**Product**
A bare frame for a 13-inch first-person-view quadcopter. The buyer adds motors, propellers, boards, camera and battery.

**Who needs it and why**
Builders of long-range and load-carrying craft want a stiff frame that they can repair in the field.

**Volume and cost**
- 3,000 a year.
- Factory cost below 75 USD, hardware included.

**Must fit**
- Propellers 330 mm across; no contact with each other or the battery at full thrust.
- Motors with M4 screws on circles of 25 to 30 mm and cans up to 60 mm across.
- Board stacks up to 30 mm tall, on 30.5 mm (M3) and 20 mm (M2) squares, with a second place for a video transmitter.
- A camera 19 mm wide with M2 side screws, adjustable in height and tilt.
- A battery up to 3.5 kg, 200 × 75 mm in plan.

**Loads**
- 40 N from each motor; craft mass 5 kg.
- Motor axes tilt no more than 2° at full thrust.
- Handling knocks of 30 N.

**Size and mass**
- Fits a case 550 × 430 mm without being taken apart.
- Frame mass below 500 g.

**Use and service**
- Outdoors, in dust and wet grass.
- One hex key for the whole frame.
- A broken motor support can be replaced without removing the boards.

**Maker**
A drone and model-aircraft firm with routers, mills, lathes, presses, printers and a composites room. Its suppliers cover moulding, casting, extrusion, tube, sheet metal, rubber and fasteners.

---

**What the thrust does**

Four motors at 40 N lift a 5 kg craft with 160 N. The battery's share is 160 × 3.5 / 5 = 112 N, pressing on whatever carries it. Each motor support is a cantilever, and I expect the 2° tilt limit to size it before strength does.

**Keeping the propellers off the battery**

The propellers turn at about the height of the bay and battery, so the motor positions come first. A square X with 337 mm between axes just clears 330 mm propellers. But then the corner of a 200 × 75 mm battery lies 148 mm from a motor axis, 17 mm inside the disc. Spreading the square until the corner clears by 19 mm needs 390 mm both ways and makes the frame nearly 450 mm long, too long for the case.

I keep 337 mm from front to rear and widen the other way to 417 mm. The battery corner clears the disc by 19 mm. The arms stand at 55° to the centre line, and the outline is 483 × 385 mm. That fits the case, so nothing has to fold.

**Plates, tubes or one big sheet**

A one-piece body and arms would be stiff, but only two such outlines fit side by side on a 1000 × 600 mm sheet, and one broken arm scraps the lot. Separate arms nest at about 54 to the sheet, enough for 13 frames. Round tubes would be lighter, but each needs clamps and a motor mount. At 75 USD I choose flat arms. All four have one outline, with two turned over.

For a solid arm 15.5 mm wide and 8 mm thick, the lever from motor axis to clamp rim is 230 mm:

- Stress: 40 × 230 / (15.5 × 8² / 6) = 56 MPa.
- Rise, in carbon-epoxy at 55 GPa: 40 × 230³ / (3 × 55,000 × 661) = 4.5 mm.
- Tilt: 40 × 230² / (2 × 55,000 × 661) = 0.029 rad, or 1.7°.

A 7 mm arm would tilt 2.5°, so 8 mm it is. With a propeller 45 mm above the arm, tilt closes the front-to-rear gap by 2 × 45 × 0.029 × cos 55° = 1.5 mm, from 6.9 to 5.4 mm.

Aluminium at these sections would bring the frame to about 680 g. The flat pieces are therefore 3K twill carbon-epoxy, and the parts list names it for every one of them. Phenolic laminate, cheap enough for fit samples, is a seventh as stiff and would let the motors tilt 12°. **A phenolic frame must not be flown.**

**Holding the roots**

Each root lies between a 3 mm bottom plate and a 3 mm middle plate, over about 30 mm of its length. Thrust presses it on the middle plate's rim with about 350 N and on the bottom plate at its inner end with about 310 N. Two M3 screws hold the plates together. At 1.2 N m each gives about 1.2 / (0.2 × 0.003) = 2,000 N.

The inner screw runs on into a standoff, and the outer one ends in a press nut. Left and right roots butt on the centre line with two lands, 22 mm from end to end, which set their angle.

Sideways, friction on both faces of the root gives about 0.2 × 2 × 4,000 = 1,600 N at 6.1 mm radius, or 9.8 N m. Some 41 N at the motor, little more than a handling knock, would start the arm slipping in its holes. Four 2 mm braces therefore join the arms into a ring, with two screws at each end. Their press nuts have the flange on the outer face, so the screws pull them into the sheet.

Each motor pad has four radial slots for the 25 to 30 mm circles. A point beyond it reaches 40 mm from the axis, 10 mm past the largest can, and takes knocks along the arm.

**The bay and the battery deck**

Eight aluminium standoffs, 5 mm across and 35 mm long, carry a 2 mm top plate. With nut flanges 1.5 mm high, 33.5 mm stays free for boards. The four board screws have their heads between the arm roots. Holes of 6 mm in the bottom plate let the 5.7 mm heads through, so a screw can be changed without opening the frame.

The top plate is 26 mm wide between the inner standoffs, which are 69.2 mm apart. With 112 N at mid-span and free ends, stress is 112 × 69.2 / 4 / 17.3 = 112 MPa and sag is 0.8 mm. Carbon at 600 MPa in bending takes that. A 3 mm rubber pad would hold the battery only 1.35 mm above the screw heads, or about 0.5 mm when the plate sags at full thrust. A landing that presses with 112 × 1.35 / 0.8 = 189 N, only 5.5 times the pack's weight, would set it on the steel heads, and a pierced lithium pack can burn. The pad is therefore 8 mm thick and stands 6.35 mm above the heads. At 600 N, 17 times the pack's weight, the deck reaches its 600 MPa and sags 4.3 mm. Rubber of 3 MPa then gives 600 × 8 / (60 × 25 × 3) = 1.1 mm, and a pack that comes down level still clears the heads by 0.9 mm.

Two upright camera plates stand in slots whose inner walls are 19.1 mm apart. Their shoulders are 0.04 mm taller than the standoffs, so the top plate clamps them. Three slots in each give three camera heights, and screw friction holds the tilt. A 2.5 mm doubler thickens the nose from below.

**Cutting and buying**

All the laminate pieces are drilled and routed from cured sheet. A mould would have to be paid off over 3,000 frames and would still leave the holes to drill. Routing asks for rounded inside corners; where a square tab must seat, the corner gets a drilled relief.

Standoffs are turned from bar, and the pad is die-cut. The 40 M3 button screws and 24 press nuts are bought, and one 2 mm key drives every screw.

**Wires, assembly and repair**

Phase wires run along the solid arms into the open sides of the bay. The battery lead has a window in the top plate's tail, with a hole for an antenna socket behind it.

Assembly starts with the bottom plate and its four long root screws standing as pilots. The arms drop over them, then the middle plate with its nuts and board screws. The short root screws are only started. The braces close the ring, the inner standoffs go on, and all eight root screws are drawn tight. Doubler, end standoffs, camera plates, top plate and pad follow.

To change an arm, I take out its two root screws and four brace screws, ease the neighbouring root screws and slide it outward. The boards stay in place.

**Against the brief**

- Propeller clearance: 5.4 mm between discs and 19 mm to the battery on paper; to be tested at full thrust.
- Tilt: 1.7° from the arm alone. The clamp's own give comes on top and may add 0.3° at most; to be worked out and tested.
- Motor screw circles, board squares of 30.5 and 20 mm, camera width and camera heights: met. So is the video transmitter's place, with both squares again at the tail, and room for 60 mm cans: the nearest screw head is 73 mm from the motor axis. The range of camera tilt is to be tested.
- Stack height: met, 33.5 mm free. The board screws end 27 mm above the middle plate, so the top board has to be fixed below that.
- Battery: deck stress 112 MPa with the pack centred, met in carbon. An off-centre pack, and a landing on one end of the pack, are to be tested.
- Knocks: 30 N on the middle of an end brace, the longest thin piece, gives 30 × 267.5 / 8 / 5.53 = 181 MPa with fixed ends; to be tested.
- Case: met, 483 × 385 mm.
- Mass: about 425 g by estimate, below 500 g. It misses the 370 g that I aimed for; to be weighed.
- One key: the 2 mm key fits every screw, but the round standoffs have no flats and may need gripping while their screws are turned; to be tested. If they do, they need a shape that the plates keep from turning.
- Arm change with the boards in place: possible on paper, to be tested. The root passes the nearest board screw's head by only about 0.6 mm.
- Dust and wet: to be tested. Blackened steel rusts in wet grass, so the screws need a better coating, and the standoffs' anodising must keep aluminium off the carbon.
- Cost: not costed, so 75 USD isn't shown; sheet, routing and hardware have to be priced before release. Flat sheet, one arm outline and one standoff serve it.

Weak spots still open:

- A 0.25 kg motor on this arm swings at about 30 Hz, which the controller tuning must allow for.
- Standoff ends press on the plates with about 200 MPa. Whether the sheet bears that without creeping has to be worked out; if not, the ends must be wider.
- A 30 mm board stack leaves 3.5 mm under the deck. A landing of about 490 N, 14 times the pack's weight, presses the deck onto it. Longer standoffs would prevent that.
- The camera plates are nipped by only 0.04 mm, so a front standoff that is longer by that much lets them rattle. Plates and standoffs have to be paired by length.
- A 200 mm battery overhangs the 60 mm pad, relies on its straps, and covers the lead window and antenna hole. The lead then leaves through the side of the bay, and no antenna socket may stand under the pack. Tipped by about 5°, the pack meets the rear screw heads, which could pierce it, so the deck's ends need pads too.
- The guard points do not cover the motor cans from straight ahead. That takes a wider guard.
- M2 screws for the central 20 mm square, if their heads sit under the middle plate, have to go in before the frame is closed. Wider holes in the bottom plate would let them through.

design.py (build123d, millimetres) builds the pieces and their assembly, and ends with product, the parts list, where each made piece names the folder of its shop programs. Its other words: bodies: what moves as one, the first standing still; joins: how the copies of a body hold; joints: a tree, each at 0 in the pose drawn; order: each copy with the way it comes from, and how far; yearly: how many are made in a year; spec: the ratings, loads, sizes and flows of such a product; tools: tool points with their payload.

FILE: design.py
"""Carbon frame for a 13-inch quadcopter, as it is sold: without motors, boards or battery.

It lies on its battery pad, underside up, nose toward +x.
"""
import math

from build123d import *


# Sheets and layers
# Every flat piece is released in carbon, and the sections and rated loads hold for carbon only: 1.55 g/cm3, 55 GPa, 600 MPa in bending.
CARBON = "3K twill carbon-epoxy sheet"
ARM_T = 8
CLAMP_T = 3  # bottom and middle plate
TOP_T = 2
BRACE_T = 2
NOSE_T = 2.5  # camera plates and doubler
PAD_L, PAD_W, PAD_R = 60, 25, 0.5
PAD_T = 8  # keeps a level battery off the screw heads up to the load that breaks the top plate
BAY_H = 35  # clear height for the boards
Z_TOP = PAD_T
Z_BAY = Z_TOP + TOP_T
Z_MIDDLE = Z_BAY + BAY_H
Z_ARM = Z_MIDDLE + CLAMP_T
Z_BOTTOM = Z_ARM + ARM_T

# Fasteners
M3, M3_PITCH = 3, 0.5
M3_HOLE, M2_HOLE = 3.2, 2.2
PILOT_HOLE = 3.05  # the arm sits closely on its long root screw
HEAD_D, HEAD_H, HEAD_RIM, HEAD_FLAT = 5.7, 1.65, 0.25, 2.6  # ISO 7380
SOCKET_AF, SOCKET_DEPTH, SCREW_POINT = 2, 1.1, 0.35
NUT_D, NUT_H = 5.6, 1.5  # broaching nut KF2-M3
NUT_HOLE, NUT_SHANK_L, NUT_LEAD_IN = 4.25, 1.5, 0.3  # the hole keeps a square rim for the flange and the knurl
NUT_EDGE = 4.5  # from a nut's centre to the sheet's edge; the nut asks for 4.4
NUT_SHANK_D = 4.3  # the knurl is 4.7 across and cuts its own grooves; it is drawn plain, at its root
MOUTH_D, EDGE_BREAK = 3.1, 0.1  # the standoff's thread lead-in and edge, small so that its end bears widely
SCREW_LENGTHS = (8, 12, 16, 20, 30)  # top and tail, braces and nose, outer root, inner root, boards
STANDOFF_D = 5
TAP_DRILL, THREAD_DEPTH, DRILL_DEPTH, DRILL_POINT = 2.5, 10, 12, 118

# Arm: x runs along it from where its axis crosses the frame's centre line
ARM_ANGLE, ARM_START, ARM_LENGTH, ARM_W = 55, 22.5, 254.5, 15.5
SHAFT_HOLE = 8
MOTOR_CIRCLES, MOTOR_SLOT_W = (25, 30), 4.2  # M4 motor screws on circles of 25 to 30
LUG_X = ARM_LENGTH - 79
LUG_PITCH, LUG_SPAN = 8, 23.4

# Edges are lists of corners (x, y, radius); a symmetric edge lists its +y side only.
MOTOR_PAD_EDGE = [(41.3, 0, 2), (29, 9.3, 60), (16, 13.3, 2), (12.3, 16.5, 3), (5.8, 15, 3), (3, 12, 2),
                  (-3, 12, 2), (-5.8, 15, 3), (-12, 16.5, 3), (-22, ARM_W / 2, 12)]  # from the motor axis
GUARD_WINDOW = [(31, 0, 1.7), (28, 3.4, 1.7), (18.3, 5.5, 1.7), (13.5, 0, 1.7)]  # from the motor axis
LUG_EDGE = [(13.5, ARM_W / 2, 2), (8, 15.5, 3), (-8, 15.5, 3), (-13.5, ARM_W / 2, 2)]  # from the lug's middle
SHANK_STARTS = (24, ARM_W / 2, 3), (18, -ARM_W / 2, 3)  # where the outer and the inner flank leave the root
# Heel, notch and tongue, in the frame's x and y. Left and right arm butt on the centre line with heel and tongue, which clock them
ROOT_EDGE = [(21.5, 21, 4), (21, 14, 3), (12.5, 5.5, 2), (12.5, 0, 1), (20.5, 0, 1), (20.5, 6, 2), (28.5, 6, 2), (28.5, 0, 1), (36, 0, 1), (38.5, 4, 3)]

# Hole patterns of the body
FRONT_POST, INNER_POST, REAR_POST = (87.7, 15.6), (34.6, 9.3), (-96.8, 10)
OUTER_ROOT = (26.2, 18.3)
BOARD_SQUARE, SMALL_SQUARE = 30.5, 20  # standard flight controller and video transmitter squares
HEAD_HOLE = 6
VIDEO_X = -63.3

# Bottom plate, middle plate and doubler
WAIST_EDGE = [(29, 24.2, 6), (18, 20, 6), (12.5, 19.7, 3), (10, 17, 1.5)]
BOTTOM_END = [(36.3, 2, 3), (39.3, 6.5, 3), (39.3, 19.6, 1.5)]
NOSE_EDGE = [(100.7, 0, 15), (100, 5.5, 1.5), (103, 9.7, 1.2), (99, 16.5, 10), (86.5, 21, 6), (79.8, 16, 1.5)]
NOSE_ROOT = (42, 17.3, 3)
TAIL_EDGE = [(-41, 18.7, 4), (-50.5, 18.7, 3), (-55, 13.7, 5), (-71.5, 12.3, 2), (-76.7, 18.7, 3), (-80.7, 18.7, 3),
             (-84, 14.5, 1.5), (-100.5, 12.8, 4), (-101.5, 5, 2), (-99, 2.5, 2)]
NOSE_WINDOW = [(82, 0, 1.5), (77, 5.5, 1.5), (66.5, 5.5, 1.5), (60.5, 0, 1.5)]
TAIL_WINDOW = [(-78, 0, 1.5), (-81, 6.4, 1.5), (-93.3, 4.7, 1.5), (-94, 0, 6)]
CENTRE_SLOT, TAIL_SLOT = (0, 24, 5), (VIDEO_X, 21, 6)  # x, length, width
SLOT_TIP_R, SLOT_SHOULDER_R = 1.5, 2
ROUND_WINDOWS = [(26.7, 11.5), (50.3, 8)]  # x, diameter
NOSE_HOLE = (57.5, 5)
DOUBLER_REAR = [(79.5, 11.5, 2), (85.3, 0, 3)]
DOUBLER_WINDOW = [(87.3, 1.3, 1.2), (96, 1.3, 1.2), (95.7, 4.3, 2), (91, 7.7, 5), (85.8, 9.3, 1.2)]

# Top plate
TOP_EDGE = [(87.7, 8.4, 7), (96, 8.4, 1), (96, 15.5, 7), (89, 20.5, 7), (83, 20, 5), (79, 15.3, 2),
            (46, 15.5, 10), (39.5, 16.5, 10), (34, 15.8, 4), (30.5, 13, 2), (-25, 13, 3), (-30, 16.2, 4), (-38, 16.6, 10),
            (-82, 11.3, 1.5), (-87.3, 15.8, 2), (-100.5, 12.5, 3), (-104.5, 7.2, 0.8), (-96, 6, 2), (-92, 0, 2)]
FRONT_SLOT = (62.5, 34, 8.5)  # x, length, width
LEAD_WINDOW = [(-40.5, 0, 1.5), (-46.5, 8.8, 1.5), (-72, 4.3, 2), (-75.2, 0, 1.5)]
ANTENNA_X, ANTENNA_HOLE, ANTENNA_SCREWS = -85.5, 8, 13

# Camera plates: x forward from the plate's tail, y from the middle plate toward the top plate
CAMERA_W = 19  # standard micro camera
LOWER_TAB, UPPER_TAB = (0, 7), (12.7, 19.2)
TAB_PLAY, TAB_R, RELIEF_D = 0.1, 0.5, 1.5
SLOTS_APART = CAMERA_W + 0.1  # the camera's side screws draw the tabs against the slots' inner walls
CAMERA_X, CAMERA_Y = 69.3, (SLOTS_APART + NOSE_T + TAB_PLAY) / 2
CAMERA_NIP = 0.04  # the shoulders stand over the standoffs, so the two nose screws clamp the plates through the top plate
CAMERA_H = BAY_H + CAMERA_NIP
HORN_X = 27.2  # the horn rises in front of the top plate
CAMERA_FRONT = [(33, 0, 1), (40.3, 18.5, 2), (30.7, BAY_H + TOP_T, 1), (HORN_X, BAY_H + TOP_T, TAB_R)]
CAMERA_NOTCH = [(10.7, CAMERA_H, 0.5), (10.7, 31.5, 1), (20.7, 25, 6), (20.7, 13.8, 3)]  # behind the standoff
CAMERA_TAIL = [(2.7, 11.6, 3), (0, 8, 3)]
CAMERA_SLOT_AT, CAMERA_SLOT_STEP, CAMERA_TILT = (29, 18), (-2, 4.8), 28
CAMERA_SLOT_L, CAMERA_SLOT_W = 6, 2.3  # M2 camera screws

# Braces: x along the brace from its middle, y outward from its inner holes
SIDE_BRACE_EDGE = [(113.7, -NUT_EDGE, 3), (126.6, 14, 3), (53, 4.5, 40)]
SIDE_BRACE_SLOT = [(89, 5.1, 1.2), (108, 5.1, 1.2), (111.7, 10.4, 1.2), (89, 7.7, 1.2)]
END_BRACE_EDGE = [(134.5, -5.2, 4), (146.5, 3.5, 3), (146, 9.7, 2.5), (75, 3.1, 40)]
END_BRACE_SLOT = [(110, 1.2, 1.4), (129, 1, 1.2), (132.7, 6.4, 1.2), (110, 4.3, 1.4)]

COS, SIN = math.cos(math.radians(ARM_ANGLE)), math.sin(math.radians(ARM_ANGLE))


def arm_to_frame(x, y):
    return ARM_START + x * COS - y * SIN, x * SIN + y * COS


def frame_to_arm(x, y):
    return (x - ARM_START) * COS + y * SIN, y * COS - (x - ARM_START) * SIN


def pair(x, y):
    return [(x, y), (x, -y)]


def four(x, y):
    return pair(x, y) + pair(-x, y)


def shifted(corners, dx):
    return [(x + dx, y, r) for x, y, r in corners]


def mirrored_y(corners):
    """The -y side of an edge, in the order that carries it on."""
    return [(x, -y, r) for x, y, r in reversed(corners) if y]


def mirrored_x(corners):
    return [(-x, y, r) for x, y, r in reversed(corners) if x]


def outline(corners):
    """The sketch inside corners (x, y, radius), which run anticlockwise."""
    with BuildSketch() as sketch:
        Polygon(*[(x, y) for x, y, _ in corners], align=None)
        for x, y, radius in corners:
            if radius:
                fillet(sketch.vertices().sort_by_distance((x, y, 0))[0], radius)
    return sketch.sketch


def symmetric(corners):
    return outline(corners + mirrored_y(corners))


def pointed_slot(x, length, width):
    half, tip = width / 2, length / 2
    return symmetric(shifted([(tip, 0, SLOT_TIP_R), (tip - half, half, SLOT_SHOULDER_R), (half - tip, half, SLOT_SHOULDER_R), (-tip, 0, SLOT_TIP_R)], x))


def tab_slots(tab):
    """The two slots for the camera plates' tabs, with a drilled relief in each corner."""
    length, width = tab[1] - tab[0] + TAB_PLAY, NOSE_T + TAB_PLAY
    with BuildSketch() as sketch:
        with Locations(*pair(CAMERA_X + sum(tab) / 2, CAMERA_Y)):
            Rectangle(length, width)
            with GridLocations(length, width, 2, 2):
                Circle(RELIEF_D / 2)
    return sketch.sketch


MOTORS = four(*arm_to_frame(ARM_LENGTH, 0))
LUG_STATIONS = (LUG_X - LUG_PITCH / 2, LUG_X + LUG_PITCH / 2)
SIDE_LUG = [arm_to_frame(x, LUG_SPAN / 2) for x in LUG_STATIONS]
END_LUG = [arm_to_frame(x, -LUG_SPAN / 2) for x in LUG_STATIONS]
SIDE_BRACE_Y, END_BRACE_X = SIDE_LUG[0][1], END_LUG[0][0]
BRACE_SCREWS = [spot for hole in SIDE_LUG + END_LUG for spot in four(*hole)]
BOARD_SCREWS = four(BOARD_SQUARE / 2, BOARD_SQUARE / 2)
PLATE_NUTS = four(*OUTER_ROOT) + BOARD_SCREWS
POSTS = four(*INNER_POST) + pair(*FRONT_POST) + pair(*REAR_POST)


def make_arm():
    """One shape for all four; two are turned over."""
    flank = shifted(MOTOR_PAD_EDGE, ARM_LENGTH) + shifted(LUG_EDGE, LUG_X)
    root = [SHANK_STARTS[0], *[(*frame_to_arm(x, y), r) for x, y, r in ROOT_EDGE], SHANK_STARTS[1]]
    slot_travel = (MOTOR_CIRCLES[1] - MOTOR_CIRCLES[0]) / 2
    with BuildPart() as arm:
        extrude(outline(flank + root + mirrored_y(flank)), ARM_T)
        extrude(symmetric(shifted(GUARD_WINDOW, ARM_LENGTH)), ARM_T, mode=Mode.SUBTRACT)
        with BuildSketch():
            with Locations((ARM_LENGTH, 0)):
                Circle(SHAFT_HOLE / 2)
                with PolarLocations(sum(MOTOR_CIRCLES) / 4, 4, start_angle=45):
                    SlotCenterToCenter(slot_travel, MOTOR_SLOT_W)
        extrude(amount=ARM_T, mode=Mode.SUBTRACT)
        with Locations((LUG_X, 0)), GridLocations(LUG_PITCH, LUG_SPAN, 2, 2):
            Hole(M3_HOLE / 2)
        with Locations(frame_to_arm(*OUTER_ROOT)):
            Hole(M3_HOLE / 2)
        with Locations(frame_to_arm(*INNER_POST)):
            Hole(PILOT_HOLE / 2)
    return arm.part


def make_bottom_plate():
    quarter = BOTTOM_END + WAIST_EDGE
    with BuildPart() as plate:
        extrude(symmetric(quarter + mirrored_x(quarter)), CLAMP_T)
        with Locations(*four(*INNER_POST), *four(*OUTER_ROOT), *four(SMALL_SQUARE / 2, SMALL_SQUARE / 2)):
            Hole(M3_HOLE / 2)
        with Locations(*BOARD_SCREWS):  # the board screws are driven and changed through these
            Hole(HEAD_HOLE / 2)
    return plate.part


def make_middle_plate():
    with BuildPart() as plate:
        extrude(symmetric([*NOSE_EDGE, NOSE_ROOT, *WAIST_EDGE, *mirrored_x(WAIST_EDGE), *TAIL_EDGE]), CLAMP_T)
        for window in (symmetric(NOSE_WINDOW), symmetric(TAIL_WINDOW), pointed_slot(*CENTRE_SLOT), pointed_slot(*TAIL_SLOT), tab_slots(LOWER_TAB)):
            extrude(window, CLAMP_T, mode=Mode.SUBTRACT)
        for x, diameter in ROUND_WINDOWS:
            with Locations((x, 0)):
                Hole(diameter / 2)
        with Locations(*POSTS):
            Hole(M3_HOLE / 2)
        with Locations((0, 0), (VIDEO_X, 0)), GridLocations(SMALL_SQUARE, SMALL_SQUARE, 2, 2):
            Hole(M2_HOLE / 2)
        with Locations((VIDEO_X, 0)), GridLocations(BOARD_SQUARE, BOARD_SQUARE, 2, 2):
            Hole(M3_HOLE / 2)
        with Locations(*pair(*NOSE_HOLE)):
            Hole(M2_HOLE / 2)
        with Locations(*PLATE_NUTS):
            Hole(NUT_HOLE / 2)
    return plate.part


def make_top_plate():
    with BuildPart() as plate:
        extrude(symmetric(TOP_EDGE), TOP_T)
        for window in (pointed_slot(*FRONT_SLOT), symmetric(LEAD_WINDOW), tab_slots(UPPER_TAB)):
            extrude(window, TOP_T, mode=Mode.SUBTRACT)
        with Locations(*POSTS):
            Hole(M3_HOLE / 2)
        with Locations((ANTENNA_X, 0)):
            Hole(ANTENNA_HOLE / 2)
        with Locations(*pair(ANTENNA_X, ANTENNA_SCREWS / 2)):
            Hole(M2_HOLE / 2)
    return plate.part


def make_nose_doubler():
    with BuildPart() as plate:
        extrude(symmetric(NOSE_EDGE + DOUBLER_REAR), NOSE_T)
        for window in (DOUBLER_WINDOW, mirrored_y(DOUBLER_WINDOW)):
            extrude(outline(window), NOSE_T, mode=Mode.SUBTRACT)
        with Locations(*pair(*FRONT_POST)):
            Hole(M3_HOLE / 2)
    return plate.part


def make_camera_plate():
    lower_tab = [(LOWER_TAB[0], -CLAMP_T, TAB_R), (LOWER_TAB[1], -CLAMP_T, TAB_R), (LOWER_TAB[1], 0, 0)]
    upper_tab = [(HORN_X, CAMERA_H, 0), (UPPER_TAB[1], CAMERA_H, 0), (UPPER_TAB[1], BAY_H + TOP_T, TAB_R),
                 (UPPER_TAB[0], BAY_H + TOP_T, TAB_R), (UPPER_TAB[0], CAMERA_H, 0)]
    with BuildPart() as plate:
        extrude(outline(lower_tab + CAMERA_FRONT + upper_tab + CAMERA_NOTCH + CAMERA_TAIL), NOSE_T)
        with Locations(*[(x, y) for x, y, radius in lower_tab + upper_tab if not radius]):  # reliefs at the tabs' roots
            Hole(RELIEF_D / 2)
        with BuildSketch():
            with Locations(*[Vector(CAMERA_SLOT_AT) + Vector(CAMERA_SLOT_STEP) * k for k in (-1, 0, 1)]):
                SlotOverall(CAMERA_SLOT_L, CAMERA_SLOT_W, rotation=CAMERA_TILT)
        extrude(amount=NOSE_T, mode=Mode.SUBTRACT)
    return plate.part


def brace(edge, slot, holes):
    with BuildPart() as strip:
        extrude(outline(edge + mirrored_x(edge)), BRACE_T)
        for window in (slot, mirrored_x(slot)):
            extrude(outline(window), BRACE_T, mode=Mode.SUBTRACT)
        with Locations(*[(side * x, y) for x, y in holes for side in (1, -1)]):
            Hole(NUT_HOLE / 2)
    return strip.part


def make_side_brace():
    return brace(SIDE_BRACE_EDGE, SIDE_BRACE_SLOT, [(x, y - SIDE_BRACE_Y) for x, y in SIDE_LUG])


def make_end_brace():
    return brace(END_BRACE_EDGE, END_BRACE_SLOT, [(y, x - END_BRACE_X) for x, y in END_LUG])


def make_standoff():
    point = TAP_DRILL / 2 / math.tan(math.radians(DRILL_POINT / 2))
    bore = [(0, 0), (MOUTH_D / 2, 0), (M3 / 2, (MOUTH_D - M3) / 2), (M3 / 2, THREAD_DEPTH), (TAP_DRILL / 2, THREAD_DEPTH),
            (TAP_DRILL / 2, DRILL_DEPTH), (0, DRILL_DEPTH + point)]
    with BuildPart() as standoff:
        Cylinder(STANDOFF_D / 2, BAY_H, align=(Align.CENTER, Align.CENTER, Align.MIN))
        chamfer(standoff.edges().filter_by(GeomType.CIRCLE), EDGE_BREAK)
        with BuildSketch(Plane.XZ):
            Polygon(*bore, align=None)
            Polygon(*[(r, BAY_H - z) for r, z in reversed(bore)], align=None)
        revolve(axis=Axis.Z, mode=Mode.SUBTRACT)
    return standoff.part


def make_battery_pad():
    with BuildPart() as pad:
        with BuildSketch():
            RectangleRounded(PAD_L, PAD_W, PAD_R)
        extrude(amount=PAD_T)
    return pad.part


def make_press_nut():
    """The flange stands on z = 0; the knurled shank goes down into the sheet."""
    with BuildPart() as nut:
        Cylinder(NUT_D / 2, NUT_H, align=(Align.CENTER, Align.CENTER, Align.MIN))
        Cylinder(NUT_SHANK_D / 2, NUT_SHANK_L, align=(Align.CENTER, Align.CENTER, Align.MAX))
        chamfer(nut.edges().filter_by(GeomType.CIRCLE).sort_by(Axis.Z)[0], NUT_LEAD_IN)
        Hole(M3 / 2)
    return nut.part


def make_screw(length):
    """ISO 7380 M3 button head."""
    with BuildPart() as screw:
        with BuildSketch(Plane.XZ):
            with BuildLine():
                Polyline((HEAD_FLAT / 2, HEAD_H), (0, HEAD_H), (0, -length), (M3 / 2 - SCREW_POINT, -length),
                         (M3 / 2, SCREW_POINT - length), (M3 / 2, 0), (HEAD_D / 2, 0), (HEAD_D / 2, HEAD_RIM))
                RadiusArc((HEAD_D / 2, HEAD_RIM), (HEAD_FLAT / 2, HEAD_H), -HEAD_D / 2)
            make_face()
        revolve(axis=Axis.Z)
        with BuildSketch(Plane.XY.offset(HEAD_H)):
            RegularPolygon(SOCKET_AF / 2, 6, major_radius=False)
        extrude(amount=-SOCKET_DEPTH, mode=Mode.SUBTRACT)
    return screw.part


if __name__ == "__main__":
    arm, side_brace, end_brace, camera_plate = make_arm(), make_side_brace(), make_end_brace(), make_camera_plate()
    standoff, nut = make_standoff(), make_press_nut()
    screw = {length: make_screw(length) for length in SCREW_LENGTHS}
    over = Rot(180, 0, 0)
    arm_place = Pos(ARM_START, 0, -ARM_T / 2) * Rot(0, 0, ARM_ANGLE)
    arm_turns = [Rot(0, 0, 0), over, Rot(0, 180, 0), Rot(0, 0, 180)]
    assembly = Compound(children=[
        Pos(0, 0, Z_MIDDLE) * make_middle_plate(),  # Middle plate-1
        Pos(0, 0, Z_BOTTOM) * make_bottom_plate(),  # Bottom plate-1
        Pos(0, 0, Z_TOP) * make_top_plate(),  # Top plate-1
        Pos(0, 0, Z_ARM) * make_nose_doubler(),  # Nose doubler-1
        make_battery_pad(),  # Battery pad-1
        *[Pos(0, 0, Z_ARM + ARM_T / 2) * turn * arm_place * arm for turn in arm_turns],  # Arm
        *[Rot(0, 0, angle) * Pos(0, SIDE_BRACE_Y, Z_BOTTOM) * side_brace for angle in (0, 180)],  # Side brace
        *[Rot(0, 0, angle) * Pos(0, END_BRACE_X, Z_BOTTOM) * end_brace for angle in (-90, 90)],  # End brace
        *[Pos(CAMERA_X, y - NOSE_T / 2, Z_MIDDLE) * Rot(-90, 0, 0) * camera_plate for y in (CAMERA_Y, -CAMERA_Y)],  # Camera plate
        *[Pos(x, y, Z_BAY) * standoff for x, y in POSTS],  # Standoff
        *[Pos(x, y, Z_MIDDLE) * over * nut for x, y in PLATE_NUTS],  # Press nut
        *[Pos(x, y, Z_BOTTOM + BRACE_T) * nut for x, y in BRACE_SCREWS],  # Press nut
        *[Pos(x, y, Z_TOP) * over * screw[8] for x, y in POSTS],  # Screw M3x8
        *[Pos(x, y, Z_ARM) * screw[8] for x, y in pair(*REAR_POST)],  # Screw M3x8
        *[Pos(x, y, Z_ARM) * over * screw[12] for x, y in BRACE_SCREWS],  # Screw M3x12
        *[Pos(x, y, Z_ARM + NOSE_T) * screw[12] for x, y in pair(*FRONT_POST)],  # Screw M3x12
        *[Pos(x, y, Z_BOTTOM + CLAMP_T) * screw[16] for x, y in four(*OUTER_ROOT)],  # Screw M3x16
        *[Pos(x, y, Z_BOTTOM + CLAMP_T) * screw[20] for x, y in four(*INNER_POST)],  # Screw M3x20
        *[Pos(x, y, Z_ARM) * screw[30] for x, y in BOARD_SCREWS],  # Screw M3x30
    ])


def copies(name, numbers):
    return [f"{name}-{n}" for n in numbers]


def routed(folder):
    return {"folder": folder, "material": CARBON, "finish": "#464645 plastic"}


def put(names, way, travel):
    return {"put": names, "from": [0, 0, way], "travel": travel}


# The press nuts that each piece carries
NUTS = {"Middle plate-1": range(1, 9), "Side brace-1": range(9, 17, 2), "Side brace-2": range(10, 17, 2),
        "End brace-1": (17, 18, 21, 22), "End brace-2": (19, 20, 23, 24)}
BRACES = [name for name in NUTS if "brace" in name]
BATTERY_KG, CRAFT_KG, THRUST_N = 3.5, 5, 40
BATTERY_N = 4 * THRUST_N * BATTERY_KG / CRAFT_KG

product = {
    "name": "13-inch quadcopter carbon frame",
    "yearly": 3000,
    "pieces": {
        "Arm": routed("arm"),
        "Bottom plate": routed("bottom_plate"),
        "Middle plate": routed("middle_plate"),
        "Top plate": routed("top_plate"),
        "Nose doubler": routed("nose_doubler"),
        "Camera plate": routed("camera_plate"),
        "Side brace": routed("side_brace"),
        "End brace": routed("end_brace"),
        "Standoff": {"folder": "standoff", "material": "aluminium 7075-T6", "finish": "black anodised",
                     "threads": [{"male": False, "d": M3, "pitch": M3_PITCH, "from": [0, 0, end], "to": [0, 0, abs(end - THREAD_DEPTH)]} for end in (0, BAY_H)]},
        "Battery pad": {"folder": "battery_pad", "material": "rubber", "finish": "black rubber"},
        "Press nut": {"bought": "knurled broaching press nut M3 (KF2-M3)", "material": "steel", "finish": "nickel steel", "grams": 0.3,
                      "threads": [{"male": False, "d": M3, "pitch": M3_PITCH, "from": [0, 0, NUT_H], "to": [0, 0, -NUT_SHANK_L]}]},
        **{f"Screw M3x{length}": {"bought": f"ISO7380 M3x{length}", "finish": "blackened steel"} for length in SCREW_LENGTHS},
    },
    "bodies": {"frame": ["Middle plate-1"]},
    # Screws take medium thread locker and 1 N m, the eight root screws 1.2 N m; the pad's glue is its own adhesive back
    "joins": [*[[nut, piece, "press"] for piece, numbers in NUTS.items() for nut in copies("Press nut", numbers)],
              ["Battery pad-1", "Top plate-1", "glue"]],
    "joints": [],  # nothing folds or turns: motors, boards and wiring are the buyer's
    "order": [
        # The long root screws stand in the bottom plate as pilots for the arms and the middle plate
        {"put": ["Bottom plate-1"]},
        put(copies("Screw M3x20", range(1, 5)), 1, 25),
        *[put([name], -1, 20) for name in copies("Arm", range(1, 5))],
        {"group": "Middle plate-1", "steps": [{"put": ["Middle plate-1"]}, put(copies("Press nut", NUTS["Middle plate-1"]), -1, 5),
                                              put(copies("Screw M3x30", range(1, 5)), 1, 35)]},
        put(["@Middle plate-1"], -1, 15),
        # The short root screws are only started here, so that the arms can still settle to the braces
        put(copies("Screw M3x16", range(1, 5)), 1, 20),
        *[{"group": name, "steps": [{"put": [name]}, put(copies("Press nut", NUTS[name]), 1, 5)]} for name in BRACES],
        *[step for name in BRACES for step in (put([f"@{name}"], 1, 10), put(copies("Screw M3x12", [n - 8 for n in NUTS[name]]), -1, 15))],
        # With the ring closed, the inner standoffs go on and all eight root screws are drawn tight
        put(copies("Standoff", range(1, 5)), -1, 35),
        put(["Nose doubler-1"], 1, 15),
        put(copies("Screw M3x12", (17, 18)) + copies("Screw M3x8", (9, 10)), 1, 20),
        put(copies("Standoff", range(5, 9)), -1, 35),
        put(copies("Camera plate", (1, 2)), -1, 45),
        put(["Top plate-1"], -1, 10),
        put(copies("Screw M3x8", range(1, 9)), -1, 12),
        put(["Battery pad-1"], -1, 5),
    ],
    # In flight the frame is the other way up, and the buyer's straps hold the battery on the pad
    "tools": [{"on": "Battery pad-1", "at": [0, 0, 0], "payload_kg": BATTERY_KG}],
    "spec": {"size": [386, 485, None], "grams": 425,
             "mates": [["Middle plate-1", f"holes {BOARD_SQUARE}"], ["Middle plate-1", f"holes {SMALL_SQUARE}"]],
             "loads": [{"on": f"Arm-{n}", "newtons": THRUST_N, "way": [0, 0, -1], "at": [x, y, Z_ARM]} for n, (x, y) in enumerate(MOTORS, 1)]
             + [{"on": "Top plate-1", "newtons": BATTERY_N, "way": [0, 0, 1], "at": [0, 0, Z_TOP]}]},
}
